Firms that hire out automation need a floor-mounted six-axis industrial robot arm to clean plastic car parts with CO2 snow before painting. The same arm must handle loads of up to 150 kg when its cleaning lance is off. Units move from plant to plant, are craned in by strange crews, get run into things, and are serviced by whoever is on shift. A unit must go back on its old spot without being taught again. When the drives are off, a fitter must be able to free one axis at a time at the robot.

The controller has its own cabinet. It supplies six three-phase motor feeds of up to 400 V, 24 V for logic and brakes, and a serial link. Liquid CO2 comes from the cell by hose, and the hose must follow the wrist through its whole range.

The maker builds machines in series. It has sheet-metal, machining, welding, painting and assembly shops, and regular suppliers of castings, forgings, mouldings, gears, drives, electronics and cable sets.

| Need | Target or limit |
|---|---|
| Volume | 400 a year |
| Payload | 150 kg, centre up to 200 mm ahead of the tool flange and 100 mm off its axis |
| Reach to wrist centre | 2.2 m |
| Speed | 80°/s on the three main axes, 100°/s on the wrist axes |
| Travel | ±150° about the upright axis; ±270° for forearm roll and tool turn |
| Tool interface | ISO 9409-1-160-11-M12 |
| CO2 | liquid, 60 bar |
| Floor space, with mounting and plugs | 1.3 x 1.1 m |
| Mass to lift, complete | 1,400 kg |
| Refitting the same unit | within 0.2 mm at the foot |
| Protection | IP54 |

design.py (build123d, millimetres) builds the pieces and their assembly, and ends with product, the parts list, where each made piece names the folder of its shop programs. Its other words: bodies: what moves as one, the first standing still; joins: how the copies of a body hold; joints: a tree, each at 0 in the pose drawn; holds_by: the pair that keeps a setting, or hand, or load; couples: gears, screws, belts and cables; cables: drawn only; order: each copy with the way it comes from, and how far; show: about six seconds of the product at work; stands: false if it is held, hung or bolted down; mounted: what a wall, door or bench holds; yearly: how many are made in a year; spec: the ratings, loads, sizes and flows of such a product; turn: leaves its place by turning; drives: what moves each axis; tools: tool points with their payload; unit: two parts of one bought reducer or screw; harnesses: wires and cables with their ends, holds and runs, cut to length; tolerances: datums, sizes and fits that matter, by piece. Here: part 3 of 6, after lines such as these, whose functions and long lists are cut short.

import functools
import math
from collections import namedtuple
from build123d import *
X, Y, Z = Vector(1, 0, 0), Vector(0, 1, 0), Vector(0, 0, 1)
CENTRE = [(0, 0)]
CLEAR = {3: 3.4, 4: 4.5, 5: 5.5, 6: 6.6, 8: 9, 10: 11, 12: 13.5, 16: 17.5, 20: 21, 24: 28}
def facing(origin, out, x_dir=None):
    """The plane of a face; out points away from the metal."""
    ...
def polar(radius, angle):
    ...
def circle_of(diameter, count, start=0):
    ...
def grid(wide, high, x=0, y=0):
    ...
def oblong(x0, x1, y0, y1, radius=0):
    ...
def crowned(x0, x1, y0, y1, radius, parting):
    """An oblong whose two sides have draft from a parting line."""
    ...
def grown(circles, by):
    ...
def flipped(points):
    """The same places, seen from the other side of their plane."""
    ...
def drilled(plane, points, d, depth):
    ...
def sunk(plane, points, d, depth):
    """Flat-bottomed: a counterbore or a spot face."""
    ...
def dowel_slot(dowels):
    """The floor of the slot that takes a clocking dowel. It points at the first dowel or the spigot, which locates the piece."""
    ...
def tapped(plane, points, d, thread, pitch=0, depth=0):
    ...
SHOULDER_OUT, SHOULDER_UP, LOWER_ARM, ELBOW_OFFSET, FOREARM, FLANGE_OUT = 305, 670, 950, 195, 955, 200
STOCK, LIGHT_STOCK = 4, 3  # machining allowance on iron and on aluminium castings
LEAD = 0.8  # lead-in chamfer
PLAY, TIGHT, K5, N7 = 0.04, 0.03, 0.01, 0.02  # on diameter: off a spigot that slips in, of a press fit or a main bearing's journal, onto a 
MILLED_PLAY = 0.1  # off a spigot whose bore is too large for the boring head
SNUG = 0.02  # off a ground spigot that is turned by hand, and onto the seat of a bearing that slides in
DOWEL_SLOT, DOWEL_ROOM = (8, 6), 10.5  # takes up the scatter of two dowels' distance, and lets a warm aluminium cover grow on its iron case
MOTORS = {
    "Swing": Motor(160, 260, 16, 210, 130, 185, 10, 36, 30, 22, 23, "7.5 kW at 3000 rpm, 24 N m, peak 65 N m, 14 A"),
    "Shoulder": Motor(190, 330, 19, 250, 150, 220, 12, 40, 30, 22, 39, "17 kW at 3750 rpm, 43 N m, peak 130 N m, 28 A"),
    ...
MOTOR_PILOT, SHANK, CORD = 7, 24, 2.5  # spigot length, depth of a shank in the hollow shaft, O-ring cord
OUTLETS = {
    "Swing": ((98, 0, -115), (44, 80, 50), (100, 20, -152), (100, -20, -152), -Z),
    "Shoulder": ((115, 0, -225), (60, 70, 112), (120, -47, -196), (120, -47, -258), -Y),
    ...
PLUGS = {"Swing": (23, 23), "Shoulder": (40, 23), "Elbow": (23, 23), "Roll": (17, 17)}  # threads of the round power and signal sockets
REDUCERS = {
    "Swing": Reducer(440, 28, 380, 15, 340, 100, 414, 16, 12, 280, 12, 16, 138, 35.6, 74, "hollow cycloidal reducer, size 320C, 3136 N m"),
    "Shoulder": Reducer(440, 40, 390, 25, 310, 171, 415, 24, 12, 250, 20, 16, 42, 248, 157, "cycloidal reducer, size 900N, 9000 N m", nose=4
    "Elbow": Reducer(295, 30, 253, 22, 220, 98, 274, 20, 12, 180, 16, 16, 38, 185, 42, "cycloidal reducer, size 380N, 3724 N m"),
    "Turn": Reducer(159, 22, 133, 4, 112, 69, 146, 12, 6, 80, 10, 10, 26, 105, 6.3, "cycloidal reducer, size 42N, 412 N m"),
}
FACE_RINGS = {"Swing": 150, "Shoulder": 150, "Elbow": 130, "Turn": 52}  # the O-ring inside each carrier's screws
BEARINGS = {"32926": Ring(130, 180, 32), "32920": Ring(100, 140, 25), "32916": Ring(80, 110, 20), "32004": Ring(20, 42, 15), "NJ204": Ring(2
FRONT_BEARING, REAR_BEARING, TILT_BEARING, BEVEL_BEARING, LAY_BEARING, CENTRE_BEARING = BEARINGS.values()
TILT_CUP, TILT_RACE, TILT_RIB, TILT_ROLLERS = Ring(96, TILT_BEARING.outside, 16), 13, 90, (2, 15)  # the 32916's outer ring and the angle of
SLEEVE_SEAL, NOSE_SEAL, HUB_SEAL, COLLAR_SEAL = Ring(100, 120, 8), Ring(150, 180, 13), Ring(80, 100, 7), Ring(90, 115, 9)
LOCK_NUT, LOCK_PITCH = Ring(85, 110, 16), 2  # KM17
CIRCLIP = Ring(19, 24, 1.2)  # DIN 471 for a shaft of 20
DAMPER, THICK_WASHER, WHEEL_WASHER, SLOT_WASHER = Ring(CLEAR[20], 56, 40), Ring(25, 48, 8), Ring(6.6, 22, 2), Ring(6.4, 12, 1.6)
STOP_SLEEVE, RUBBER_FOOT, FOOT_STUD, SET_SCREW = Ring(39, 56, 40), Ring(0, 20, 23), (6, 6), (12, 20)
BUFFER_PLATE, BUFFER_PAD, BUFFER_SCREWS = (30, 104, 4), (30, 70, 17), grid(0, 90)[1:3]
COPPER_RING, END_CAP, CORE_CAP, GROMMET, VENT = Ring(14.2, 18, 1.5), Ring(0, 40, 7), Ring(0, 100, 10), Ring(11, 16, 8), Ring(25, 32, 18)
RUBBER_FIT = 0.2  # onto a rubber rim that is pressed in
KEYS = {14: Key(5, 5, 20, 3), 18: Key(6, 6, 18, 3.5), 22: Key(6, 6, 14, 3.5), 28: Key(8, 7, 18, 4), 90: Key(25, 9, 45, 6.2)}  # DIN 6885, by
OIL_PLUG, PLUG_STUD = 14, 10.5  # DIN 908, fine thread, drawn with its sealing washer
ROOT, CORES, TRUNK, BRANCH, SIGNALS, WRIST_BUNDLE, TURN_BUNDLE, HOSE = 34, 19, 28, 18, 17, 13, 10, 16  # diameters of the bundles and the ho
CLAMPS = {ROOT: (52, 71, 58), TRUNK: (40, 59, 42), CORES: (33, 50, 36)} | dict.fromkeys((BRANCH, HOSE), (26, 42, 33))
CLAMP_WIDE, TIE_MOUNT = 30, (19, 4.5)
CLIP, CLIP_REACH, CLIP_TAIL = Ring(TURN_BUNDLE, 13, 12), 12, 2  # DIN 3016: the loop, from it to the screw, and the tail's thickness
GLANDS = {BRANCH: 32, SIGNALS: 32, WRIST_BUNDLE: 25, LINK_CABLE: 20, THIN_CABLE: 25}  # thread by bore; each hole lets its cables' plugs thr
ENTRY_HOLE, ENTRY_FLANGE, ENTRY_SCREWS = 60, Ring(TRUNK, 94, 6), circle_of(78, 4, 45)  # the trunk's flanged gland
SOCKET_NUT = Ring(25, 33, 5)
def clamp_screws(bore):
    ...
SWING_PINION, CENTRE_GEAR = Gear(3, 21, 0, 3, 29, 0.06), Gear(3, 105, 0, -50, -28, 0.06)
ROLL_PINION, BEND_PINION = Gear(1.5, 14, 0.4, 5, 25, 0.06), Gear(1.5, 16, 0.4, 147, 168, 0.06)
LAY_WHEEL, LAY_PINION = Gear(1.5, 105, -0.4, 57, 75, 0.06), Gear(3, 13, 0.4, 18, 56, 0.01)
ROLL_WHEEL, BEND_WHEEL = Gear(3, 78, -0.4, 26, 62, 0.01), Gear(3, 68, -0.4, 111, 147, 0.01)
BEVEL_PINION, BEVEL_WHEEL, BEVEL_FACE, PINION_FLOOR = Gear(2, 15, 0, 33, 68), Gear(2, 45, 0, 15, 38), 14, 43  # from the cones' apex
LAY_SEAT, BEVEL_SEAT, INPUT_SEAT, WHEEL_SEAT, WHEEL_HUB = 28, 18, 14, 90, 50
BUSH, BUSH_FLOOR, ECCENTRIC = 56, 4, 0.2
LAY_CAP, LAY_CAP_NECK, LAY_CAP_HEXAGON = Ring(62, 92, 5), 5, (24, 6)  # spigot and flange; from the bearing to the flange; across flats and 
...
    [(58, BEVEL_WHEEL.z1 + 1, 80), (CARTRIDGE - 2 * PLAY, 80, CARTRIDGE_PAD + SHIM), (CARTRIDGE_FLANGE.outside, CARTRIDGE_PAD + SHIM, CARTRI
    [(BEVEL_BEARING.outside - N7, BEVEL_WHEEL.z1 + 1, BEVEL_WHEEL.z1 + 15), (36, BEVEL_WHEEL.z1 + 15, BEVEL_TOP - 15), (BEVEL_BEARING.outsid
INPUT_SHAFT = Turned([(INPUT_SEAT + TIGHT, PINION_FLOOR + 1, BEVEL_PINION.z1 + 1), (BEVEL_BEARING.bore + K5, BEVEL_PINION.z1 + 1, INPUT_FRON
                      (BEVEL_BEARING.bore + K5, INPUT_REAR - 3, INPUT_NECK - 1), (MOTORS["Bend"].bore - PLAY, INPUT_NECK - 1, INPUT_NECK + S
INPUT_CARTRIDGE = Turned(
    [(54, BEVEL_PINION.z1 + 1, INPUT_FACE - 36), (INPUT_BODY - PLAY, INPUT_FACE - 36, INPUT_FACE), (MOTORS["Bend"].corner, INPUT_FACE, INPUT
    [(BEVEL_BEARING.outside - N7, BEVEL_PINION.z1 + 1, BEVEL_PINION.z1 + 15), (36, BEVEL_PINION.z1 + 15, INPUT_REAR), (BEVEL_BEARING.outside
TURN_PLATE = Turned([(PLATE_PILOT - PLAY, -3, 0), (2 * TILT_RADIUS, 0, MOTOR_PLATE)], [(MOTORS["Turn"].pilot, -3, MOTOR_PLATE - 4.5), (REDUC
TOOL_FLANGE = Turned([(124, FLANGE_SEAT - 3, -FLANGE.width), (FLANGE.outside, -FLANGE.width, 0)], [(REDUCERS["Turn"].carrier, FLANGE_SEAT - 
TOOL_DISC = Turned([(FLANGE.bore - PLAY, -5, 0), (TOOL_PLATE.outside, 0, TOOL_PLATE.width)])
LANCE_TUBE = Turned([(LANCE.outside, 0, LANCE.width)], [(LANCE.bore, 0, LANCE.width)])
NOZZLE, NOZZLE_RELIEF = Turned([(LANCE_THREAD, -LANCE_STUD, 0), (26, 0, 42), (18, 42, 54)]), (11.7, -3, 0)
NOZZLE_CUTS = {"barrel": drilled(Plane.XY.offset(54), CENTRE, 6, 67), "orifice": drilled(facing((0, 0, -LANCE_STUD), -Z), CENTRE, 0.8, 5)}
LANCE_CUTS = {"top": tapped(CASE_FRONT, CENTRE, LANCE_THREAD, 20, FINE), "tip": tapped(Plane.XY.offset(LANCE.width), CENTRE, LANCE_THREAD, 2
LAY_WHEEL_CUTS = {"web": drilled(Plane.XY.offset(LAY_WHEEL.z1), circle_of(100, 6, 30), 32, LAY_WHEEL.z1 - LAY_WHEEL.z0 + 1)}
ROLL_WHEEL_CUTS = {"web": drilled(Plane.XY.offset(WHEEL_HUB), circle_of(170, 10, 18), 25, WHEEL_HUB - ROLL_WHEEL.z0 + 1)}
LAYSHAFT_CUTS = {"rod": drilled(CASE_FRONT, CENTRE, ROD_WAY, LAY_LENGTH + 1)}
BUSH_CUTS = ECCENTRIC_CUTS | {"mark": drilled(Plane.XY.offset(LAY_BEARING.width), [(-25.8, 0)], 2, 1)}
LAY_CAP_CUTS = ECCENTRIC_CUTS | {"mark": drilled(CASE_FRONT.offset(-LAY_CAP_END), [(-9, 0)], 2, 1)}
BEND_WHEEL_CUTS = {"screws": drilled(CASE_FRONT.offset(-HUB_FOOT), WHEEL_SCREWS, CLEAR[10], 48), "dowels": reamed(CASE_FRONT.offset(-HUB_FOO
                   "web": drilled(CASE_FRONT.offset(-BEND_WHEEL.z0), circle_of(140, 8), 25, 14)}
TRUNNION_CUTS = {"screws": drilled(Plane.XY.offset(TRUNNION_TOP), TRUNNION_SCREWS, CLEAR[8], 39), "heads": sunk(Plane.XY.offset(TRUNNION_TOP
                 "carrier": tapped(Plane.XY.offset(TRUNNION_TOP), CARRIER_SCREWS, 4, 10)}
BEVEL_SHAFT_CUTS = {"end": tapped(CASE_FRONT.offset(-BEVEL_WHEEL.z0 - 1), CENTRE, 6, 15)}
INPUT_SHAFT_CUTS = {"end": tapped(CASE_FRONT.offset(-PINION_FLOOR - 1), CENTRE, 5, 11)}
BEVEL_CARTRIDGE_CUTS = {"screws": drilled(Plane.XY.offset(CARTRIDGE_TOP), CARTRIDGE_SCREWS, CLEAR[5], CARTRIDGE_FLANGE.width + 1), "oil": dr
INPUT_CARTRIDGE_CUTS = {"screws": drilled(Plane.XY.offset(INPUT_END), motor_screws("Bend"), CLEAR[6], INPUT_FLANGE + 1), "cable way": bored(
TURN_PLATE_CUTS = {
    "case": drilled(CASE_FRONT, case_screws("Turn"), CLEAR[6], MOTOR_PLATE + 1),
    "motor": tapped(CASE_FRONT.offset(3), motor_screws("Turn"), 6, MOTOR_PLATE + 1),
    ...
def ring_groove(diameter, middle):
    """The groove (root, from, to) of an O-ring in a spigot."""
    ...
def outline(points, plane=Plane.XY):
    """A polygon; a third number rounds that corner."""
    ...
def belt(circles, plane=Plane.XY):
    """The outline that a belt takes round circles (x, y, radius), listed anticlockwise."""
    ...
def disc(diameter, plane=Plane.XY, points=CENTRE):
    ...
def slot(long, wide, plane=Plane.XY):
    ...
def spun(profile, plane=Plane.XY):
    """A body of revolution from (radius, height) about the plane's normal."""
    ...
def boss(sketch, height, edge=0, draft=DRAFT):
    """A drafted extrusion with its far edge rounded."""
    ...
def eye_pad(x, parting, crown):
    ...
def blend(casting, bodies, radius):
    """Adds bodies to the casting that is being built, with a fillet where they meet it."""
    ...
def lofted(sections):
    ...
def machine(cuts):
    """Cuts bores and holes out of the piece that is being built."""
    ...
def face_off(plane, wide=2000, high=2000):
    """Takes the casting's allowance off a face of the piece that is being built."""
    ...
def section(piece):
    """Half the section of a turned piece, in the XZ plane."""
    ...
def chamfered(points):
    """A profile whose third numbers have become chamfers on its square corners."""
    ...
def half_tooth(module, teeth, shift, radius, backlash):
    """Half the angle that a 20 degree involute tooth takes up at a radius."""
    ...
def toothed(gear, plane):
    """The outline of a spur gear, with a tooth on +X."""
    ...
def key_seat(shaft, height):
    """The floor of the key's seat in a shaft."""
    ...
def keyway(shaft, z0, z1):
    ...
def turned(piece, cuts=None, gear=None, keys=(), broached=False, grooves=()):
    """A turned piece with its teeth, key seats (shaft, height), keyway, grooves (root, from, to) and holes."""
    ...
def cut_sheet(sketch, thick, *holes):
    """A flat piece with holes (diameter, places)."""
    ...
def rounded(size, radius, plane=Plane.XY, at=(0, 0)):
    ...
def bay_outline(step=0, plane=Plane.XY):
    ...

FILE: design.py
def on_lid(points):
    return [(x + BRAKE_AT[0], y + BRAKE_AT[1]) for x, y in points]


def make_bay_lid():
    return cut_sheet(bay_outline(), LID_THICK, (CLEAR[6], LID_SCREWS), (CLEAR[4], on_lid(BRAKE_HOLES)), (BUTTON + 0.6, on_lid(BUTTONS)), (VENT.bore + 0.4, CENTRE))


def make_button_membrane():
    return cut_sheet(rounded(GUARD, 8), MEMBRANE, (CLEAR[4], BRAKE_HOLES), (BUTTON - 0.6, BUTTONS))


def make_button_guard():
    return cut_sheet(rounded(GUARD, 8), GUARD_THICK, (CLEAR[4], BRAKE_HOLES), (FINGER_HOLE, BUTTONS))


def make_bay_gasket():
    with BuildPart() as gasket:
        add(cut_sheet(bay_outline(), GASKET, (CLEAR[6], LID_SCREWS)))
        extrude(bay_outline(BAY_RIM), GASKET, mode=Mode.SUBTRACT)
    return gasket.part


def battery_cover_casting():
    rim = Plane.XY.offset(-LIGHT_STOCK)
    with BuildPart() as cover:
        add(boss(belt(BATTERY_COVER, rim), BATTERY_DEEP + LIGHT_STOCK, 18, 5))
        add(boss(belt(BATTERY_ROOM, rim), BATTERY_DEEP + LIGHT_STOCK - 6, 13, 5), mode=Mode.SUBTRACT)
    return cover.part


BATTERY_COVER_CUTS = {"screws": drilled(CASE_FRONT, BAY_CUTS["battery cover"].points, CLEAR[6], 22), "heads": sunk(Plane.XY.offset(BATTERY_DEEP), BAY_CUTS["battery cover"].points, 12, 16)}


def cover_from(casting, cuts):
    """A cast cover with its joint face milled and its holes cut."""
    with BuildPart() as cover:
        add(casting)
        face_off(CASE_FRONT)
        machine(cuts)
    return cover.part


def make_battery_cover():
    return cover_from(battery_cover_casting(), BATTERY_COVER_CUTS)


def make_battery_gasket():
    with BuildPart() as gasket:
        add(cut_sheet(belt(BATTERY_COVER), FOAM, (CLEAR[6], BAY_CUTS["battery cover"].points)))
        extrude(belt(grown(BATTERY_ROOM, -1)), FOAM, mode=Mode.SUBTRACT)
    return gasket.part


def angle_section(back, foot, high, t):
    """A sheet bent square, in the XZ plane, with its foot toward -X."""
    return outline([(back - foot, 0), (back, 0, 2 * t), (back, high), (back - t, high), (back - t, t, t), (back - foot, t)], Plane.XZ)


def make_harness_bracket():
    t = BRACKET_THICK
    with BuildPart() as bracket:
        extrude(angle_section(BRACKET_X + t, BRACKET_FOOT_LONG, BRACKET_WEB[-1][1], t), 200, both=True)
        extrude(outline(BRACKET_WEB, Plane.YZ), 100, both=True, mode=Mode.INTERSECT)
        extrude(disc(CLEAR[8], points=FRAME_CUTS["bracket"].points), t, mode=Mode.SUBTRACT)
        machine(BRACKET_CUTS)
    return bracket.part


def make_measurement_board():
    return cut_sheet(rounded(MAIN_BOARD, 0), BOARD_THICK, (4.3, MAIN_HOLES))


def make_brake_board():
    return cut_sheet(rounded(BRAKE_BOARD, 0), BOARD_THICK, (4.3, BRAKE_HOLES), (3, PLUG_PEGS))


# ---------------------------------------------------------------- lower arm

def beam(wall=0):
    far, near = BEAM_SIDES
    return lofted([outline(crowned(back + wall, front - wall, far + wall, near - wall, BEAM_ROUND - wall, ARM_PARTING), Plane.XY.offset(z)) for z, back, front in BEAM])


def hub_axis(height):
    return facing((0, 0, height), Y, Z if height else -Z)


def hub_profile(r):
    inner, outer = ARM_INNER + STOCK, ARM_OUTER - STOCK
    return [(0, inner), (r - 2.5, inner), (r, ARM_PARTING), (r - 2.5, ARM_OUTER + 7, 20), (HUB_COVER + 3, ARM_OUTER + 7), (HUB_COVER, outer), (0, outer)]


@functools.cache
def lower_arm_skin():
    with BuildPart() as skin:
        add(beam())
        for height, r in HUBS.values():
            blend(skin, spun(hub_profile(r), hub_axis(height)), 9)
        add(eye_pad(0, ARM_PARTING, sum(HUBS["Elbow"])))
    return skin.part

@functools.cache
def lower_arm_room():
    with BuildPart() as room:
        add(beam(ARM_WALL))
        for name, (height, r) in HUBS.items():
            axis, floor = hub_axis(height), REDUCERS[name].carrier / 2
            add(spun([(0, ARM_INNER - 14), (r - ARM_WALL - 2, ARM_INNER - 14, 8), (r - ARM_WALL - 2, ARM_OUTER + 18, 12), (HUB_MOUTH, ARM_OUTER + 18, 3), (HUB_MOUTH, ARM_OUTER - 10), (0, ARM_OUTER - 10)], axis))
            add(spun([(0, ARM_INNER), (floor + 25, ARM_INNER), (floor - 2, ARM_FLOOR, 8), (floor - 48, ARM_FLOOR, 8), (floor - 59, ARM_INNER - HUB_WEB, 8), (0, ARM_INNER - HUB_WEB)], axis), mode=Mode.SUBTRACT)
            extrude(disc(HUB_PRINT, axis.offset(ARM_FLOOR)), ARM_INNER + STOCK - ARM_FLOOR)
            dampers = ARM_CUTS[f"{name} dampers"]
            extrude(disc(44, dampers.plane, dampers.points), -44, mode=Mode.SUBTRACT)
        extrude(rounded((36, 64), 8, ARM_CLAMP), -12, mode=Mode.SUBTRACT)
        extrude(disc(24, ARM_EARTH.offset(2)), -20, mode=Mode.SUBTRACT)
        extrude(disc(28, ARM_FIXING), -30, mode=Mode.SUBTRACT)
        extrude(disc(32, ARM_CUTS["eye"].plane), -42, mode=Mode.SUBTRACT)
        extrude(disc(ARM_HOLE, facing(ARM_HOLE_AT, Y).offset(ARM_PARTING)), ARM_INNER - ARM_PARTING)
    return room.part


def make_lower_arm():
    with BuildPart() as arm:
        add(lower_arm_skin())
        add(lower_arm_room(), mode=Mode.SUBTRACT)
        face_off(facing((0, ARM_INNER, LOWER_ARM / 2), Y))
        face_off(facing((0, ARM_OUTER, LOWER_ARM / 2), -Y))
        machine(ARM_CUTS)
    return arm.part


def hub_cover_casting():
    under = HUB_CROWN - COVER_WALL
    return spun([(0, HUB_CROWN), (60, HUB_CROWN, 200), (HUB_MOUTH - 2, 15, 6), (HUB_MOUTH + 3, COVER_FLANGE, 3), (HUB_COVER - 0.5, COVER_FLANGE, 2), (HUB_COVER, -LIGHT_STOCK),
                 (HUB_MOUTH - 2, -LIGHT_STOCK), (HUB_MOUTH - 6, 10, 3), (64, under, 200), (51, under, 3), (48, HUB_CROWN - 12), (0, HUB_CROWN - 12)])


def make_hub_cover():
    return cover_from(hub_cover_casting(), HUB_COVER_CUTS)


# ---------------------------------------------------------------- arm housing and forearm

FOREARM_AXIS, ELBOW_AXIS = facing((0, 0, 0), X, -Z), facing((0, 0, -ELBOW_OFFSET), Y, Z)


@functools.cache
def housing_skin():
    side = MOTORS["Elbow"].side + 4
    with BuildPart() as skin:
        add(spun(BARREL, FOREARM_AXIS))
        blend(skin, spun(DRUM, ELBOW_AXIS), 8)
        add(boss(rounded((side, side), 28, ELBOW_AXIS.offset(DRUM_NEAR - 2)), ELBOW_PAD + STOCK - DRUM_NEAR + 2))
        add(boss(disc(SHORT_BOSS, HOUSING_FAR.offset(DRUM_FAR), [ELBOW_PIN]), STOCK - DRUM_FAR, draft=1.5))
        for x0, x1, far, near in (HOSE_PAD, NOSE_PAD):
            top = TOP_PAD + STOCK + 1
            add(boss(outline(oblong(x0, x1, 70, top), facing((0, 0, 0), -Y)), -far, draft=1.5))
            add(boss(outline(oblong(x0, x1, -top, -70), facing((0, 0, 0), Y)), near, draft=1.5))
    return skin.part


@functools.cache
def housing_rooms():
    """The oil rooms of barrel and elbow drum"""
    with BuildPart() as barrel:
        add(spun(BARREL_ROOM, FOREARM_AXIS))
        add(spun([(0, -120), (156, -120), (152, -72, 8), (0, -72)], ELBOW_AXIS), mode=Mode.SUBTRACT)
        extrude(disc(32, HOUSING_CUTS["eye"].plane), -42, mode=Mode.SUBTRACT)
    with BuildPart() as drum:
        add(spun(DRUM_ROOM, ELBOW_AXIS))
        extrude(outline(oblong(-96, 60, -BARREL_RADIUS + 1, 60, 50), Plane.YZ), 250, both=True, mode=Mode.SUBTRACT)
        extrude(disc(SHORT_BOSS - 10, HOUSING_FAR, [ELBOW_PIN]), -SHORT_PIN.sunk - 10, mode=Mode.SUBTRACT)
        extrude(disc(2 * DRUM_ROOM[1][0], HOUSING_FAR), -20)
    return barrel.part, drum.part


def spigot(plane, diameter, length):
    """Turns the end of the piece that is being built down to a spigot that stands on the plane."""
    r = (diameter - MILLED_PLAY) / 2
    add(spun([(r, 0), (r + 40, 0), (r + 40, length + 10), (0, length + 10), (0, length), (r - LEAD, length), (r, length - LEAD)], plane), mode=Mode.SUBTRACT)


def make_arm_housing():
    with BuildPart() as housing:
        add(housing_skin())
        add(housing_rooms(), mode=Mode.SUBTRACT)
        face_off(HOUSING_FAR)
        face_off(HOUSING_NEAR, 170, 170)
        face_off(HOSE_FOOT)
        extrude(disc(2 * NOSE_RADIUS + 4, HOUSING_FRONT), 40, mode=Mode.SUBTRACT)
        spigot(HOUSING_REAR, BARREL_SPIGOT, BARREL_END - SPIGOT_END)
        add(spun(oblong(100, CASE_ROOM, 0, 40), HOUSING_REAR), mode=Mode.SUBTRACT)
        machine(HOUSING_CUTS)
    return housing.part


CASE_PARTING, CASE_LOBES = facing((0, 0, CASE_DEEP + STOCK), -Z), flipped(GEAR_CASE)[::-1]


def gear_case_skin():
    with BuildPart() as skin:
        add(boss(belt(CASE_LOBES, CASE_PARTING), CASE_DEEP + MOTOR_STEP + 2 * STOCK, 7, 1.5))
        extrude(outline([(-200, -STOCK), (STEP_EDGE - 3, -STOCK), (STEP_EDGE - 2, -30), (-200, -30)], Plane.XZ.rotated((0, 0, ROLL_MOTOR_ANGLE))), 200, both=True, mode=Mode.SUBTRACT)
    return skin.part


def gear_case_room():
    with BuildPart() as room:
        add(boss(belt(grown(CASE_LOBES, -RIM), CASE_PARTING), CASE_DEEP + STOCK - CASE_FLOOR, 4, 1.5))
        add(boss(disc(LAY_BOSS.outside, CASE_INSIDE, [ROLL_BUSH_AT]), LAY_BOSS.width, draft=30), mode=Mode.SUBTRACT)
        add(boss(disc(BARREL_SPIGOT - STOCK, CASE_PARTING), CASE_DEEP + 6 * STOCK))
    return room.part


def make_gear_case():
    with BuildPart() as case:
        add(gear_case_skin())
        add(gear_case_room(), mode=Mode.SUBTRACT)
        extrude(outline(oblong(-200, STEP_EDGE, -200, 200), BARREL_FACE), 30, mode=Mode.SUBTRACT)
        face_off(ROLL_PAD)
        face_off(CASE_RIM)
        machine(GEAR_CASE_CUTS)
        extrude(slot(*DOWEL_SLOT, dowel_slot(CENTRE + CASE_DOWEL)), DOWEL_ROOM, mode=Mode.SUBTRACT)
    return case.part


def gear_cover_casting():
    with BuildPart() as cover:
        add(boss(belt(GEAR_CASE, Plane.XY.offset(-LIGHT_STOCK)), GEAR_COVER + 2 * LIGHT_STOCK))
        add(boss(disc(HUB_SEAL.bore - 2, facing((0, 0, GEAR_COVER + LIGHT_STOCK), -Z)), 2 * GEAR_COVER), mode=Mode.SUBTRACT)
    return cover.part


def make_gear_cover():
    with BuildPart() as cover:
        add(gear_cover_casting())
        face_off(CASE_FRONT)
        face_off(COVER_BACK)
        machine(GEAR_COVER_CUTS)
        extrude(slot(*DOWEL_SLOT, dowel_slot(COVER_DOWELS)), DOWEL_ROOM, mode=Mode.SUBTRACT)
    return cover.part


def hood_dome(wall=0):
    return lofted([belt([(x * share, y * share, r - step - wall) for x, y, r in GEAR_CASE], Plane.XY.offset(z - wall)) for z, step, share in HOOD])


def cable_hood_casting():
    outlet = HOOD_OUTLET.origin
    with BuildPart() as hood:
        add(boss(belt(grown(GEAR_CASE, -0.5), Plane.XY.offset(-LIGHT_STOCK)), COVER_FLANGE + LIGHT_STOCK))
        add(hood_dome())
        extrude(outline([(-27, -outlet.Z), (27, -outlet.Z), (24, 24, 20), (-24, 24, 20)], HOOD_OUTLET), -28)
        add(hood_dome(COVER_WALL), mode=Mode.SUBTRACT)
    return hood.part


def make_cable_hood():
    with BuildPart() as hood:
        add(cover_from(cable_hood_casting(), HOOD_CUTS))
        extrude(slot(*WEEP, WEEP_FLOOR), 2, mode=Mode.SUBTRACT)
    return hood.part


def make_plug_bracket():
    with BuildPart() as bracket:
        extrude(angle_section(PLUG_BACK, PLUG_FOOT, PLUG_WEB[3][1], SHEET), 100, both=True)
        extrude(outline(PLUG_WEB, Plane.YZ), 100, both=True, mode=Mode.INTERSECT)
        for diameter, points in PLUG_FOOT_HOLES:
            extrude(disc(diameter, points=points), SHEET, mode=Mode.SUBTRACT)
        for height, size in PLUG_WINDOWS.values():
            for across in PLUG_PAIRS.values():
                extrude(rounded(size, 0, Plane.YZ, (across, height)), PLUG_BACK, mode=Mode.SUBTRACT)
    return bracket.part


PLUG_FOOT_HOLES = [(CLEAR[6], [(y, x) for x, y in GEAR_COVER_CUTS["plug bracket"].points]), (GLANDS[WRIST_BUNDLE] + 0.4, CENTRE)]


HOSE_FOOT_HOLES = [(CLEAR[8], HOUSING_CUTS["hose bracket"].points), (CLEAR[6], [(x + REEL_AT[0], y + REEL_AT[1]) for x, y in REEL_SCREWS])]
GUIDE_HOLE, GUIDE_ROUND = SOCKET_NUT.bore + 0.4, 20


def make_hose_bracket():
    (long, web, high), (reach, across, up), t, half = HOSE_BRACKET, HOSE_GUIDE.origin, HOSE_SHEET, GUIDE_ARM / 2
    with BuildPart() as bracket:
        extrude(outline([(0, 0), (reach, 0, 2 * t), (reach, up + half), (reach - t, up + half), (reach - t, t, t), (0, t)], Plane.XZ.offset(-across)), half, both=True)
        fillet(bracket.edges().filter_by(Axis.X).group_by(Axis.Z)[-1], GUIDE_ROUND)
        extrude(outline([(-HOSE_LIP, 0), (web, 0, 2 * t), (web, high), (web - t, high), (web - t, t, t), (-HOSE_LIP, t)], Plane.YZ), long / 2, both=True)
        extrude(disc(GUIDE_HOLE, HOSE_GUIDE), -t, mode=Mode.SUBTRACT)
        for diameter, points in HOSE_FOOT_HOLES:
            extrude(disc(diameter, points=points), t, mode=Mode.SUBTRACT)
    return bracket.part


def tube_journals():
    return chamfered([*TUBE_JOURNALS, TUBE_SKIN[0]])[:-1]


def tube_tail():
    return chamfered([TUBE_JOURNALS[0], *TUBE_TAIL])[1:]


def tube_front():
    return chamfered([*TUBE_RIM, *TUBE_MOUTH[::-1]])


def make_forearm_tube():
    with BuildPart() as tube:
        revolve(outline(tube_journals() + TUBE_SKIN + tube_front() + (tube_tail() + TUBE_ROOM)[::-1], Plane.XZ), Axis.Z)
        add(key_seat(*TUBE_KEY).location * make_key(WHEEL_SEAT), mode=Mode.SUBTRACT)
        machine(TUBE_CUTS)
    return tube.part


def make_tube_liner():
    return make_ring(LINER)


def make_roll_wheel():
    return turned(ROLL_WHEEL_BLANK, ROLL_WHEEL_CUTS, ROLL_WHEEL, broached=True)


def make_roll_pinion():
    return turned(ROLL_BLANK, gear=ROLL_PINION, keys=[(MOTORS["Roll"].bore, -SHANK / 2)])


LAY_KEY = (LAY_SEAT, (LAY_WHEEL.z0 + LAY_WHEEL.z1) / 2)
BEVEL_KEY = (BEVEL_SEAT, 28)
INPUT_KEYS = [(INPUT_SEAT, 57), (MOTORS["Bend"].bore, INPUT_NECK + SHANK / 2 - 1)]
CLIP_GROOVE = (CIRCLIP.bore, INPUT_REAR + BEVEL_BEARING.width, INPUT_REAR + BEVEL_BEARING.width + CIRCLIP.width + 0.1)


def make_layshaft():
    return turned(LAYSHAFT, LAYSHAFT_CUTS, LAY_PINION, [LAY_KEY])


def make_lay_wheel():
    return turned(LAY_BLANK, LAY_WHEEL_CUTS, LAY_WHEEL, broached=True)


def make_eccentric_bush():
    with BuildPart() as bush:
        add(turned(BUSH_BLANK, BUSH_CUTS))
        hexagon(ROD_SOCKET[0], -BUSH_FLOOR, 0, Mode.SUBTRACT)
    return bush.part


def make_eccentric_cap():
    with BuildPart() as cap:
        add(turned(Turned(LAY_CAP_BLANK.outside[1:], LAY_CAP_BLANK.inside), grooves=[ring_groove(LAY_CAP.bore, LAY_CAP_RING)]))
        hexagon(LAY_CAP_HEXAGON[0], LAY_CAP_END, LAY_CAP_BACK)
        with BuildSketch(Plane.XY.offset(LAY_CAP_BACK)):
            with BuildLine(mode=Mode.PRIVATE) as middle:
                CenterArc((0, 0), LAY_CAP_CIRCLE / 2, -LAY_CAP_SWING, 2 * LAY_CAP_SWING)
            with PolarLocations(0, len(LAY_CAP_SCREWS)):
                SlotArc(middle.wire(), CLEAR[6])
        extrude(amount=LAY_CAP.width, mode=Mode.SUBTRACT)
        machine(LAY_CAP_CUTS)
        hexagon(ROD_SOCKET[0], -ROD_SOCKET[1], 0, Mode.SUBTRACT)
    return cap.part


def make_coupling_rod():
    with BuildPart() as rod:
        hexagon(ROD, 0, ROD_LONG)
    return rod.part


# ---------------------------------------------------------------- wrist

def fork_neck(nose, wall=0):
    with BuildPart() as body:
        loft([outline(crowned(y0 + wall, y1 - wall, wall - half, half - wall, r - wall, 0), Plane.YZ.offset(x)) for x, y0, y1, half, r in FORK_NECK])
        extrude(outline([(0, 98), *nose, *[point for point in flipped(nose)[::-1] if point[1]], (0, -98)], FORK_GEARS), GEAR_RIM, both=True, mode=Mode.SUBTRACT)
    return body.part


def cheek(circles, side, rim):
    with BuildPart() as body:
        extrude(belt(circles, side.offset(FORK_GAP)), rim + STOCK - FORK_GAP)
        fillet(body.edges().group_by(Axis((0, 0, 0), side.z_dir))[0], 12)
    return body.part


def cable_room_bosses():
    """The boss of the greased bearing and the posts of the tray"""
    foot, top = CABLE_FLOOR - 1, GREASE_TOP + STOCK
    return [spun([(0, foot), (d / 2 + 5, foot), (d / 2 + 1, foot + 4, 5), (d / 2, top), (0, top)], Plane(FORK_CABLES.location * Pos(*at))) for d, places in ((GREASE_BOSS, CENTRE), (TRAY_POST, TRAY_POSTS)) for at in places]


@functools.cache
def fork_skin():
    r, end = TUBE_FLANGE.outside / 2, FORK_SPIGOT + STOCK
    with BuildPart() as skin:
        add(fork_neck(FORK_NOSE))
        add(spun([(0, end), (WRIST_SPIGOT / 2 + STOCK, end), (WRIST_SPIGOT / 2 + STOCK, STOCK), (r, STOCK), (r, -32, 8), (80, -48), (0, -48)], FORK_REAR))
        blend(skin, cheek(GEAR_CHEEK, FORK_GEARS, GEAR_RIM), 4)
        add(cheek(CABLE_CHEEK, FORK_CABLES, CABLE_RIM))
        add(cable_room_bosses())
    return skin.part


@functools.cache
def fork_rooms():
    """The oil room of the bend gears and, behind a partition, the dry way of the cables"""
    with BuildPart() as rooms:
        add(fork_neck(FORK_NOSE_ROOM, FORK_WALL))
        split(bisect_by=Plane.YZ.offset(FORK_BACK + 30))
        extrude(outline(oblong(-500, 0, *PARTITION)), 120, both=True, mode=Mode.SUBTRACT)
        for circles, side, rim, floor in ((GEAR_CHEEK, FORK_GEARS, GEAR_RIM, GEAR_FLOOR), (CABLE_CHEEK, FORK_CABLES, CABLE_RIM, CABLE_FLOOR)):
            extrude(belt(grown(circles, -1), side.offset(FORK_GAP + 1)), 70, mode=Mode.SUBTRACT)
            add(boss(belt(grown(circles, -RIM), facing(side.offset(rim + 8).origin, -side.z_dir)), rim + 8 - floor, 3, 1))
        add(cable_room_bosses(), mode=Mode.SUBTRACT)
        for side in (FORK_GEARS, FORK_CABLES):
            extrude(disc(HUB_SEAL.outside - 2 * STOCK, side.offset(FORK_GAP - 6)), 55)
        extrude(disc(CARTRIDGE - 2 * STOCK, FORK_GEARS.offset(70), [BEVEL_AT]), 40)
        extrude(disc(INPUT_BODY - 2 * STOCK, FORK_REAR), 34, both=True)
        extrude(outline(FORK_WINDOW, FORK_CABLES.offset(70)), 35)
    return rooms.part


def make_wrist_fork():
    with BuildPart() as fork:
        add(fork_skin())
        add(fork_rooms(), mode=Mode.SUBTRACT)
        face_off(FORK_GEARS.offset(GEAR_RIM))
        rim = FORK_CABLES.offset(CABLE_RIM)
        extrude(belt(grown(CABLE_CHEEK, 2), rim) - belt(grown(CABLE_CHEEK, -RIM - 2), rim), 2 * STOCK, mode=Mode.SUBTRACT)
        face_off(FORK_CABLES.offset(GREASE_TOP))
        spigot(FORK_REAR, WRIST_SPIGOT, FORK_SPIGOT)
        machine(FORK_CUTS)
    return fork.part


def wrist_gear_cover_casting():
    rim, top = Plane.XY.offset(-LIGHT_STOCK), Plane.XY.offset(WRIST_COVER - 1)
    with BuildPart() as cover:
        add(boss(belt(GEAR_CHEEK, rim), WRIST_COVER + LIGHT_STOCK, 7))
        blend(cover, boss(disc(WRIST_COVER_BOSS, top, [BEND_BUSH_AT]), BEND_CAP_SEAT + LIGHT_STOCK - WRIST_COVER + 1, draft=15), 6)
        blend(cover, boss(disc(30, top, WRIST_COVER_CUTS["oil"].points), 6, draft=15), 3)
        add(boss(belt(grown(GEAR_CHEEK, -RIM), rim), WRIST_COVER_ROOM + LIGHT_STOCK, 3), mode=Mode.SUBTRACT)
    return cover.part


def make_wrist_gear_cover():
    with BuildPart() as cover:
        add(wrist_gear_cover_casting())
        face_off(CASE_FRONT)
        face_off(Plane.XY.offset(BEND_CAP_SEAT))
        machine(WRIST_COVER_CUTS)
        extrude(slot(*DOWEL_SLOT, dowel_slot(GEAR_DOWELS)), DOWEL_ROOM, mode=Mode.SUBTRACT)
    return cover.part


def cable_dome(wall=0):
    return lofted([belt([(0, 0, r - wall), (x, 0, tail - wall)], Plane.XY.offset(z - wall)) for z, r, x, tail in CABLE_DOME])


def wrist_cable_cover_casting():
    with BuildPart() as cover:
        add(boss(belt(CABLE_CHEEK, Plane.XY.offset(-LIGHT_STOCK)), COVER_FLANGE + LIGHT_STOCK))
        add(cable_dome())
        add(cable_dome(COVER_WALL), mode=Mode.SUBTRACT)
    return cover.part


def make_wrist_cable_cover():
    return cover_from(wrist_cable_cover_casting(), CABLE_COVER_CUTS)


def make_bend_wheel():
    return turned(BEND_WHEEL_BLANK, BEND_WHEEL_CUTS, BEND_WHEEL)

def make_trunnion():
    return turned(TRUNNION, TRUNNION_CUTS)


def make_plug_carrier():
    with BuildPart() as carrier:
        add(cut_sheet(disc(PLUG_CARRIER.outside), PLUG_CARRIER.width, (CLEAR[4], [*CARRIER_SCREWS, CLIP_POST])))
        for kind, at in CARRIER_WINDOWS.items():
            extrude(rounded(PLUG_WINDOWS[kind][1], 0, at=at), PLUG_CARRIER.width, mode=Mode.SUBTRACT)
    return carrier.part


def make_cable_tray():
    return cut_sheet(belt([(0, 0, TRAY.outside / 2), *[(*at, 12) for at in TRAY_POSTS[::-1]]]), TRAY.width, (TRAY.bore, CENTRE), (CLEAR[4], TRAY_POSTS))


def make_bevel_shaft():
    return turned(BEVEL_SHAFT, BEVEL_SHAFT_CUTS, BEND_PINION, [BEVEL_KEY])


def make_bevel_cartridge():
    return turned(BEVEL_CARTRIDGE, BEVEL_CARTRIDGE_CUTS)


def make_bearing_spacer():
    return make_ring(SPACER)


def make_input_shaft():
    return turned(INPUT_SHAFT, INPUT_SHAFT_CUTS, keys=INPUT_KEYS, grooves=[CLIP_GROOVE])


def make_input_cartridge():
    return turned(INPUT_CARTRIDGE, INPUT_CARTRIDGE_CUTS)


def make_bevel_shim():
    return cut_sheet(disc(CARTRIDGE_FLANGE.outside), SHIM, (CARTRIDGE + 1, CENTRE), (CLEAR[5], CARTRIDGE_SCREWS))


def make_input_shim():
    way = INPUT_CARTRIDGE_CUTS["cable way"]
    return cut_sheet(disc(MOTORS["Bend"].corner), SHIM, (INPUT_BODY + 1, CENTRE), (CLEAR[6], motor_screws("Bend")), (way.d, way.points))


def make_tie_bar():
    foot, wide, long = TIE_BAR
    with BuildPart() as bar:
        extrude(angle_section(TIE_BACK, foot, long, TIE_SHEET), wide / 2, both=True)
        extrude(disc(CLEAR[4], points=TIE_SCREWS), TIE_SHEET, mode=Mode.SUBTRACT)
    return bar.part


@functools.cache
def tilt_skin():
    with BuildPart() as skin:
        add(spun(oblong(0, TILT_RADIUS, TILT_BACK - STOCK, TILT_FRONT + STOCK), FOREARM_AXIS))
        for side in (FORK_GEARS, FORK_CABLES):
            blend(skin, boss(disc(2 * TILT_BOSS + 4, side.offset(50)), TILT_SIDE + STOCK - 50, draft=4), 4)
    return skin.part


def tilt_room(past=10):
    with BuildPart() as room:
        extrude(rounded((2 * TILT_ROOM, 2 * TILT_ROOM), 20, TILT_TAIL.offset(past)), TILT_BACK - TILT_FRONT - 2 * past)
        extrude(slot(2 * TILT_RADIUS - 22, 2 * TILT_ROOM - 10, facing((TILT_BACK + 20, 0, 0), X, Z)), TILT_FRONT - TILT_BACK - 44)
        extrude(rounded(LEAD_GROOVE, 5, Plane.YZ, (TILT_ROOM, 0)), TILT_FRONT + past)
    return room.part


def make_tilt_housing():
    with BuildPart() as housing:
        add(tilt_skin())
        add(tilt_room(), mode=Mode.SUBTRACT)
        for plane in (TILT_NOSE, TILT_TAIL, FORK_GEARS.offset(TILT_SIDE), FORK_CABLES.offset(TILT_SIDE)):
            face_off(plane)
        machine(TILT_CUTS)
    return housing.part


def tilt_cap_casting():
    return spun([(0, TILT_CAP), (60, TILT_CAP, 14), (62, COVER_FLANGE, 3), (TILT_RADIUS - 0.5, COVER_FLANGE, 2), (TILT_RADIUS, -LIGHT_STOCK),
                 (57.5, -LIGHT_STOCK), (55, TILT_CAP - COVER_WALL, 9), (0, TILT_CAP - COVER_WALL)])


def make_tilt_cap():
    return cover_from(tilt_cap_casting(), TILT_CAP_CUTS)


def make_motor_plate():
    return turned(TURN_PLATE, TURN_PLATE_CUTS)


def make_tool_flange():
    return turned(TOOL_FLANGE, FLANGE_CUTS)


# ---------------------------------------------------------------- tool

def make_tool_plate():
    return turned(TOOL_DISC, TOOL_PLATE_CUTS)


def make_lance_jaw():
    with BuildPart() as jaw:
        extrude(rounded(JAW[:2], 0), JAW[2])
        extrude(disc(LANCE_WAIST[0], Plane.YZ, [(0, JAW[2] + JAW_GAP / 2)]), JAW[0], both=True, mode=Mode.SUBTRACT)
        machine(JAW_CUTS)
    return jaw.part


def make_lance():
    return turned(LANCE_TUBE, LANCE_CUTS, grooves=[LANCE_WAIST])


def make_nozzle():
    return turned(NOZZLE, NOZZLE_CUTS, grooves=[NOZZLE_RELIEF])


# ---------------------------------------------------------------- bought parts

@functools.cache
def make_key(shaft):
    size = KEYS[shaft]
    with BuildPart() as key:
        extrude(slot(size.length, size.width), size.height)
    return key.part


def make_ring(size):
    return spun(oblong(size.bore / 2, size.outside / 2, 0, size.width))


def groove(diameter, middle):
    """An O-ring's groove in a spigot of the unit that is being built."""
    root, z0, z1 = ring_groove(diameter, middle)
    add(spun(oblong(root / 2, diameter / 2 + 1, z0, z1)), mode=Mode.SUBTRACT)


def make_o_ring(spigot_diameter):
    with BuildPart() as ring:
        Torus(spigot_diameter / 2 - 0.3 * CORD, CORD / 2)
    return ring.part


MOTOR_GROOVE, REDUCER_GROOVE = 3.6, -8
TAIL_CLAMP, BEND_TAIL = facing((0, -8, -MOTORS["Elbow"].length), -Z, X.rotate(Axis.Z, 20)), facing((0, 0, -MOTORS["Bend"].length), -Z)
TAIL_CUTS = {"Elbow": tapped(TAIL_CLAMP, clamp_screws(BRANCH), 6, 9, depth=10), "Bend": tapped(BEND_TAIL, TIE_SCREWS, 4, 9, depth=10)}


def motor_bays(motor):
    """Where the magnets begin and end, and where brake and resolver begin and end."""
    return [-round(share * motor.length) for share in (0.12, 0.56, 0.64, 0.8, 0.9)]


def make_stator(name):
    """Flange, winding, bearings, end cover and sockets of a servo motor."""
    m, (box_at, box, *mouths, out) = MOTORS[name], OUTLETS[name]
    front, back, brake, _, _ = motor_bays(m)
    flats, tail, play = m.circle - 1.5 * m.screw - 5, 0.48 * m.side, m.shaft / 2 + 0.03
    with BuildPart() as stator:
        with BuildSketch():
            Rectangle(m.side, m.side)
            Circle(m.corner / 2, mode=Mode.INTERSECT)
        extrude(amount=-m.flange)
        with BuildSketch() as core:
            Rectangle(m.side, m.side)
            Rectangle(flats, flats, rotation=45, mode=Mode.INTERSECT)
            fillet(core.vertices(), 8)
        extrude(amount=brake)
        add(spun([(0, MOTOR_PILOT), (m.pilot / 2 - PLAY / 2, MOTOR_PILOT), (m.pilot / 2 - PLAY / 2, brake), (tail, brake), (tail, 31 - m.length), (tail - 1.5, 30 - m.length), (tail, 29 - m.length), (tail, -m.length, 0.13 * m.side), (0, -m.length)]))
        groove(m.pilot, MOTOR_GROOVE)
        with Locations(box_at):
            Box(*box)
        for mouth, plug in zip(mouths, PLUGS.get(name, ())):
            extrude(disc(plug + 3, facing(mouth, out)), -14)
        add(spun([(0, 8), (play, 8), (play, front), (0.27 * m.side, front), (0.27 * m.side, back), (play, back), (play, brake), (0.39 * m.side, brake), (0.39 * m.side, 12 - m.length), (0, 12 - m.length)]), mode=Mode.SUBTRACT)
        extrude(disc(CLEAR[m.screw], points=motor_screws(name)), -m.flange, mode=Mode.SUBTRACT)
        if name in TAIL_CUTS:
            machine({name: TAIL_CUTS[name]})
    return stator.part


def make_rotor(name):
    m = MOTORS[name]
    front, back, _, _, end = motor_bays(m)
    r, magnets, floor = m.shaft / 2, 0.27 * m.side - 0.8, m.reach - SHANK
    with BuildPart() as rotor:
        add(spun([(0, floor), (m.bore / 2, floor), (m.bore / 2, m.reach), (r, m.reach), (r, front - 0.1), (magnets, front - 0.1), (magnets, back + 0.1), (r, back + 0.1), (r, end), (0, end)]))
        keyway(m.bore, floor, m.reach)
    return rotor.part


def make_brake(name):
    m = MOTORS[name]
    _, _, start, end, _ = motor_bays(m)
    return spun(oblong(m.shaft / 2 + 0.3, 0.39 * m.side, end, start))


def make_resolver(name):
    m = MOTORS[name]
    *_, start, end = motor_bays(m)
    return spun(oblong(m.shaft / 2 + 0.4, m.shaft / 2 + 16, end, start))


def main_bearing(unit, play):
    """The carrier's outline where it runs in the case."""
    r, end = unit.carrier / 2 + play, unit.length - unit.nose - 16 + play
    return [(r, 6), (r + 6, 6 - play), (r + 6, end), (r, end)]


def make_reducer_case(name):
    unit = REDUCERS[name]
    r, end = (unit.body - PLAY) / 2, unit.length - unit.nose
    with BuildPart() as case:
        add(spun([(unit.carrier / 2 + 0.04, -unit.spigot), *main_bearing(unit, 0.04), (unit.carrier / 2 + 0.04, end), (r, end, 3), (r, unit.thick), (unit.flange / 2, unit.thick), (unit.flange / 2, 0), (r, 0), (r, -unit.spigot)]))
        extrude(disc(CLEAR[unit.case_screw], points=case_screws(name)), unit.thick, mode=Mode.SUBTRACT)
        if name != "Turn":
            groove(unit.body, REDUCER_GROOVE)
    return case.part


def carrier_cuts(name):
    unit = REDUCERS[name]
    return {"output": tapped(Plane.XY.offset(unit.length), carrier_screws(name), unit.out_screw, 29)}


def make_reducer_carrier(name):
    unit = REDUCERS[name]
    r, bore, ring = unit.carrier / 2, unit.centre / 2, FACE_RINGS[name] / 2 - 0.3 * CORD
    collar = [(bore, 40), (bore + 8, 40), (bore + 8, 20), (bore, 20)] * (name == "Swing")
    with BuildPart() as carrier:
        add(spun([(bore, 1 - unit.spigot), (r, 1 - unit.spigot), *main_bearing(unit, 0), (r, unit.length - 10), (r - PLAY / 2, unit.length - 9), (r - PLAY / 2, unit.length), (bore, unit.length), *collar]))
        add(spun(oblong(ring - 0.66 * CORD, ring + 0.66 * CORD, unit.length - 0.8 * CORD, unit.length)), mode=Mode.SUBTRACT)
        machine(carrier_cuts(name))
    return carrier.part


def make_input_gear(name, case_from_motor):
    """The reducer's input gear on its keyed shank, drawn from the motor's flange."""
    m, unit = MOTORS[name], REDUCERS[name]
    with BuildPart() as gear:
        revolve(section(Turned([(m.bore + TIGHT, m.reach - SHANK, m.reach), (unit.centre - 2, m.reach, case_from_motor + unit.length - 10)])), Axis.Z)
        add(key_seat(m.bore, m.reach - SHANK / 2).location * make_key(m.bore))
    return gear.part


def make_centre_gear():
    hub, bore = REDUCERS["Swing"].centre / 2 - 0.04, SLEEVE_SEAL.bore / 2 + 2
    end, shoulder = CASE_SEAT - CENTRE_SEAT, CASE_SEAT - CENTRE_SEAT + CENTRE_BEARING.width
    with BuildPart() as gear:
        extrude(Face(toothed(CENTRE_GEAR, Plane.XY.offset(CENTRE_GEAR.z0)), [Wire.make_circle(bore, Plane.XY.offset(CENTRE_GEAR.z0))]), CENTRE_GEAR.z1 - CENTRE_GEAR.z0, dir=Z)
        add(spun([(bore, CENTRE_GEAR.z1), (hub, CENTRE_GEAR.z1), (hub, 20.05), (hub + 8, 20.05), (hub + 8, 39.95), (bore, 39.95)]))
        revolve(section(Turned([(CENTRE_BEARING.bore + K5, end + 0.5, shoulder), (CENTRE_BEARING.bore + 8, shoulder, CENTRE_GEAR.z0 + 1)], [(2 * bore, end + 0.5, CENTRE_GEAR.z0 + 1)])), Axis.Z)
    return gear.part


def make_bevel_gear(gear, mate, bore, floor=0):
    """A straight bevel gear with its cones' apex at the origin; the teeth are those of the spur gear on its back cone.
    A bore that has a floor goes on as the hole for the end screw."""
    cone, pitch = math.atan2(gear.teeth, mate.teeth), gear.module * gear.teeth / 2
    virtual, small = gear.teeth / math.cos(cone), 1 - BEVEL_FACE * math.sin(cone) / pitch

    def heel(height, side=0):
        radius = gear.module * virtual / 2 + height
        angle = side * half_tooth(gear.module, virtual, 0, radius, gear.thinned) / math.cos(cone)
        return Vector(*polar(pitch + height * math.cos(cone), angle), pitch / math.tan(cone) - height * math.sin(cone))

    root, heights = heel(-1.25 * gear.module), [h * gear.module for h in (-1.5, -0.5, 0, 0.5, 1)]
    back = Plane(heel(0), Y, heel(0))
    corners = [p * (heel(0).length / p.dot(back.z_dir)) for p in [heel(h, -1) for h in heights] + [heel(h, 1) for h in heights[::-1]]]
    tooth = Solid.make_loft([Wire.make_polygon([p * share for p in corners]) for share in (small + 0.01, 0.99)], ruled=True)
    with BuildPart() as wheel:
        add(spun([(CLEAR[5] / 2, gear.z0), (root.X * small - 1.5, gear.z0), (root.X * small, root.Z * small), (root.X, root.Z), (root.X - 1, root.Z + 8), (13.5, root.Z + 10), (13.5, gear.z1), (CLEAR[5] / 2, gear.z1)]))
        extrude(disc(bore, Plane.XY.offset(floor)), gear.z1, mode=Mode.SUBTRACT)
        add([Rot(0, 0, k * 360 / gear.teeth) * tooth for k in range(gear.teeth)])
        keyway(bore, max(gear.z0, floor) + 3, gear.z1)
    return wheel.part


@functools.cache
def make_bearing_ring(kind, outer):
    """The outer ring holds the rolling elements, which run in a groove of the inner one."""
    size = BEARINGS[kind]
    deep, w, play = (size.outside - size.bore) / 2, size.width, 0.02 * outer
    land, race = size.bore / 2 + 0.32 * deep, size.bore / 2 + 0.22 * deep + play
    edge, rim = (size.outside / 2 - 0.3 * deep, size.outside / 2) if outer else (land, size.bore / 2)
    return spun([(rim, 0), (edge, 0), (edge, 0.2 * w + play), (race, 0.2 * w + play), (race, 0.8 * w - play), (edge, 0.8 * w - play), (edge, w), (rim, w)])


def make_lay_race():
    """The inner ring of an NJ bearing has one rib, toward the shaft's shoulder, and slides in under the rollers on a lead-in."""
    bore, deep, w = LAY_BEARING.bore / 2, (LAY_BEARING.outside - LAY_BEARING.bore) / 2, LAY_BEARING.width
    rib, race = bore + 0.32 * deep, bore + 0.22 * deep
    return spun([(bore, 0), (race - 0.5, 0), (race, 2), (race, 0.8 * w), (rib, 0.8 * w), (rib, w), (bore, w)])


def tilt_race(height, play=0):
    return TILT_CUP.bore / 2 + height * math.tan(math.radians(TILT_RACE)) - play, height


def make_tilt_cup():
    rim = TILT_CUP.outside / 2
    return spun([tilt_race(0), (rim, 0), (rim, TILT_CUP.width), tilt_race(TILT_CUP.width)])


def make_tilt_cone():
    """The inner ring with its rollers, which lifts out of the cup."""
    bore, rib, w, (small, large) = TILT_BEARING.bore / 2, TILT_RIB / 2, TILT_BEARING.width, TILT_ROLLERS
    return spun([(bore, 0), (rib, 0), (rib, small), tilt_race(small, SNUG), tilt_race(large, SNUG), (rib, large), (rib, w), (bore, w)])


def make_seal(size):
    """A lip seal, open toward +Z."""
    r, rim, w = size.bore / 2, (size.outside + RUBBER_FIT) / 2, size.width
    return spun([(r + 1, 0), (rim, 0), (rim, w), (rim - 2, w), (rim - 2, 2), (r + 3, 2), (r + 3, w - 1), (r + 0.8, w - 1), (r - 0.3, w - 2.5)])


def make_end_cap(size):
    rim, w = (size.outside + 1) / 2, size.width
    return spun([(0, w - 2), (rim - 2, w - 2), (rim - 2, 0), (rim, 0), (rim, w), (0, w)])


def make_grommet():
    return turned(Turned([(GROMMET.outside + RUBBER_FIT, -GROMMET.width, 0), (22, 0, 2)], [(GROMMET.bore, -GROMMET.width, 2)]))


def hexagon(across, z0, z1, mode=Mode.ADD):
    extrude(outline(circle_of(across / math.cos(math.pi / 6), 6), Plane.XY.offset(z0)), z1 - z0, mode=mode)


@functools.cache
def make_screw(size, length):
    head, key = {4: (7, 3), 5: (8.5, 4), 6: (10, 5), 8: (13, 6), 10: (16, 8), 12: (18, 10), 16: (24, 14), 20: (30, 17)}[size]
    with BuildPart() as screw:
        add(spun([(0, -length), (size / 2, -length), (size / 2, 0), (head / 2, 0), (head / 2, 0.9 * size), (head / 2 - 0.09 * size, size), (0, size)]))
        hexagon(key, 0.45 * size, size, Mode.SUBTRACT)
    return screw.part


def make_foot_bolt():
    with BuildPart() as bolt:
        extrude(disc(24), -70)
        hexagon(36, 0, 15)
    return bolt.part


def make_dowel(diameter, length):
    return turned(Turned([(diameter, 0, length)]))


def make_diamond_pin():
    """The shank stands on z = 0, and the head hangs below with its lands toward +Y and -Y."""
    (d, head), (narrow, wide) = DIAMOND_HEAD, DIAMOND
    with BuildPart() as pin:
        add(spun([(0, -head), (d / 2 - LEAD, -head), ((d - SNUG) / 2, LEAD - head), ((d - SNUG) / 2, 0), (0, 0)]))
        extrude(outline([(narrow / 2, 0), (0, wide / 2), (-narrow / 2, 0), (0, -wide / 2)]), -head, mode=Mode.INTERSECT)
        add(make_dowel(*DIAMOND_SHANK))
    return pin.part


def make_oil_plug():
    with BuildPart() as plug:
        revolve(section(Turned([(OIL_PLUG, -PLUG_STUD, 0), (19, 0, 4.5)])), Axis.Z)
        hexagon(6, -2, 4.5, Mode.SUBTRACT)
    return plug.part


def make_headless(size, length):
    """A set screw or a taper plug, hanging from its top face."""
    with BuildPart() as screw:
        revolve(section(Turned([(size, -length, 0)])), Axis.Z)
        hexagon(size / 2, -length / 2, 0, Mode.SUBTRACT)
    return screw.part


def make_buffer():
    with BuildPart() as buffer:
        add(cut_sheet(rounded(BUFFER_PLATE[:2], 4), BUFFER_PLATE[2], (CLEAR[6], BUFFER_SCREWS)))
        extrude(rounded(BUFFER_PAD[:2], 3, Plane.XY.offset(BUFFER_PLATE[2])), BUFFER_PAD[2])
    return buffer.part


def make_rubber_foot():
    return turned(Turned([(FOOT_STUD[0], -FOOT_STUD[1], 0), (RUBBER_FOOT.outside, 0, RUBBER_FOOT.width)]))


def make_vent():
    with BuildPart() as vent:
        add(spun([(0, -GLAND_STUB), (VENT.bore / 2, -GLAND_STUB), (VENT.bore / 2, 7), (VENT.outside / 2, 7), (VENT.outside / 2, VENT.width, 5), (0, VENT.width)]))
        hexagon(30, 0, 5)
    return vent.part


def make_lock_nut():
    with BuildPart() as nut:
        add(make_ring(LOCK_NUT))
        with PolarLocations(LOCK_NUT.outside / 2, 4):
            Box(7, 8, 2 * LOCK_NUT.width, mode=Mode.SUBTRACT)
    return nut.part


def make_circlip():
    with BuildPart() as clip:
        add(make_ring(CIRCLIP))
        extrude(outline(oblong(0, 20, -1.5, 1.5)), 2, mode=Mode.SUBTRACT)
    return clip.part


def make_damper():
    return turned(Turned([(DAMPER.outside, 0, DAMPER.width)], [(DAMPER.bore, 0, DAMPER.width / 2), (32, DAMPER.width / 2, DAMPER.width)]))


def make_clamp(bore):
    _, long, high = CLAMPS[bore]
    with BuildPart() as clamp:
        add(cut_sheet(rounded((CLAMP_WIDE, long), 6), high, (CLEAR[6], clamp_screws(bore))))
        extrude(disc(bore, Plane.YZ, [(0, high / 2)]), CLAMP_WIDE, both=True, mode=Mode.SUBTRACT)
    return clamp.part


def make_clip():
    loop = Plane.YZ.shift_origin((0, CLIP_REACH, CLIP.outside / 2))
    with BuildPart() as clip:
        add(cut_sheet(outline(oblong(-CLIP.width / 2, CLIP.width / 2, -5, CLIP_REACH + 2)), CLIP_TAIL, (CLEAR[4], CENTRE)))
        extrude(disc(CLIP.outside - 0.2, loop), CLIP.width / 2, both=True)
        extrude(disc(CLIP.bore, loop), CLIP.width, both=True, mode=Mode.SUBTRACT)
    return clip.part


def make_tie_mount():
    side, high = TIE_MOUNT
    with BuildPart() as mount:
        extrude(rounded((side, side), 2), 1.5)
        extrude(rounded((10, 8), 0), high)
        extrude(rounded((5, 8), 0, Plane.XY.offset(1.5)), 1.5, mode=Mode.SUBTRACT)
    return mount.part


GLAND_STUB, GLAND_HIGH = 9, 24


def make_gland(bore):
    r = GLANDS[bore] / 2
    with BuildPart() as gland:
        add(spun([(0, -GLAND_STUB), (r, -GLAND_STUB), (r, GLAND_HIGH, 3), (0, GLAND_HIGH)]))
        hexagon(2 * r + 4, 0, 5)
        hexagon(2 * r + 4, 8, 19)
        extrude(disc(bore), GLAND_HIGH, both=True, mode=Mode.SUBTRACT)
    return gland.part


def make_trunk_gland():
    steps = [(ENTRY_HOLE - 0.4, -GLAND_STUB, 0), (ENTRY_FLANGE.outside, 0, ENTRY_FLANGE.width), (54, ENTRY_FLANGE.width, GLAND_HIGH)]
    return turned(Turned(steps, [(TRUNK, -GLAND_STUB, GLAND_HIGH)]), {"screws": drilled(CASE_FRONT, ENTRY_SCREWS, CLEAR[6], ENTRY_FLANGE.width + 1)})


POWER_CUTS, POWER_DEEP, SIGNAL_DEEP = {"screws": tapped(CASE_FRONT, grid(*POWER_SCREWS), 4, 7)}, 8, 14


def make_power_socket():
    """Bulkhead housing and insert, with the floor cable's hood latched on."""
    with BuildPart() as socket:
        extrude(rounded((POWER_WINDOW[0] - 1, POWER_WINDOW[1] - 1), 3), -POWER_DEEP)
        extrude(rounded((113, 43), 5), 10)
        extrude(rounded((92, 41), 6), 30)
        add(boss(rounded((94, 43), 8, Plane.XY.offset(30)), 62, 3, 1))
        hexagon(34, 92, 108)
        machine(POWER_CUTS)
    return socket.part


def make_signal_socket():
    """Panel socket, with the floor cable's plug screwed on."""
    return turned(Turned([(SIGNAL_HOLE, -SIGNAL_DEEP, 0), (32, 0, 4), (23, 4, 14), (28, 14, 40), (25, 40, 76)]))


def make_battery():
    return cut_sheet(rounded(BATTERY[:2], 8), BATTERY[2])


def make_button():
    return turned(Turned([(BUTTON, 0, STANDOFF + LID_THICK + 2), (8, STANDOFF + LID_THICK + 2, STANDOFF + LID_THICK + 4)]))


def make_standoff():
    with BuildPart() as standoff:
        hexagon(7, 0, STANDOFF)
        extrude(disc(4), STANDOFF, mode=Mode.SUBTRACT)
    return standoff.part


def on_drum(turns):
    """The place of the hose after so many turns from its inner end, with X along it. The last turn leaves forward on the near side."""
    return Rot(0, 0, 360 * (REEL_TURNS - turns)) * Pos(0, REEL_WIND, REEL.width / 2 + REEL_PITCH * (turns - REEL_TURNS / 2))

def make_reel_case():
    """Case, arbor and rotary union. The hose leaves by a window in the wall."""
    (head, high), (inlet, long), room = REEL_UNION, REEL_INLET, REEL.width - 2 * REEL_WALL
    with BuildPart() as case:
        add(spun([(0, 0), (REEL.outside / 2, 0), (REEL.outside / 2, REEL.width, 4), (head / 2, REEL.width), (head / 2, REEL.width + high, 2), (0, REEL.width + high)]))
        extrude(disc(inlet, Plane.YZ, [(0, REEL.width + CLAMPS[HOSE][2] / 2)]), -long)
        add(spun(oblong(REEL_ARBOR / 2, REEL.bore / 2, REEL_WALL, REEL_WALL + room)), mode=Mode.SUBTRACT)
        extrude(outline(oblong(0, REEL.outside, REEL_WIND - HOSE, REEL.outside), Plane.XY.offset(REEL_WALL)), room, mode=Mode.SUBTRACT)
        machine(REEL_CUTS)
    return case.part


def make_reel_drum():
    """The drum with the elbow that the hose is coupled to; the spiral spring lies in its core."""
    bore, core, rim = (REEL_ARBOR + PLAY) / 2, REEL_CORE / 2, REEL.bore / 2 - REEL_GAP
    end, side = REEL_WALL + PLAY, REEL_WALL + REEL_GAP
    half = [(bore, end), (REEL_ARBOR, end), (REEL_ARBOR, side), (rim, side), (rim, side + REEL_FLANGE), (core, side + REEL_FLANGE)]
    with BuildPart() as drum:
        add(spun(half + [(r, REEL.width - z) for r, z in half[::-1]]))
        extrude(outline(oblong(-HOSE, HOSE / 2 - 1, 1 - HOSE / 2, HOSE / 2 - 1, 3), Plane(on_drum(0) * Plane.YZ.location)), -HOSE)
    return drum.part
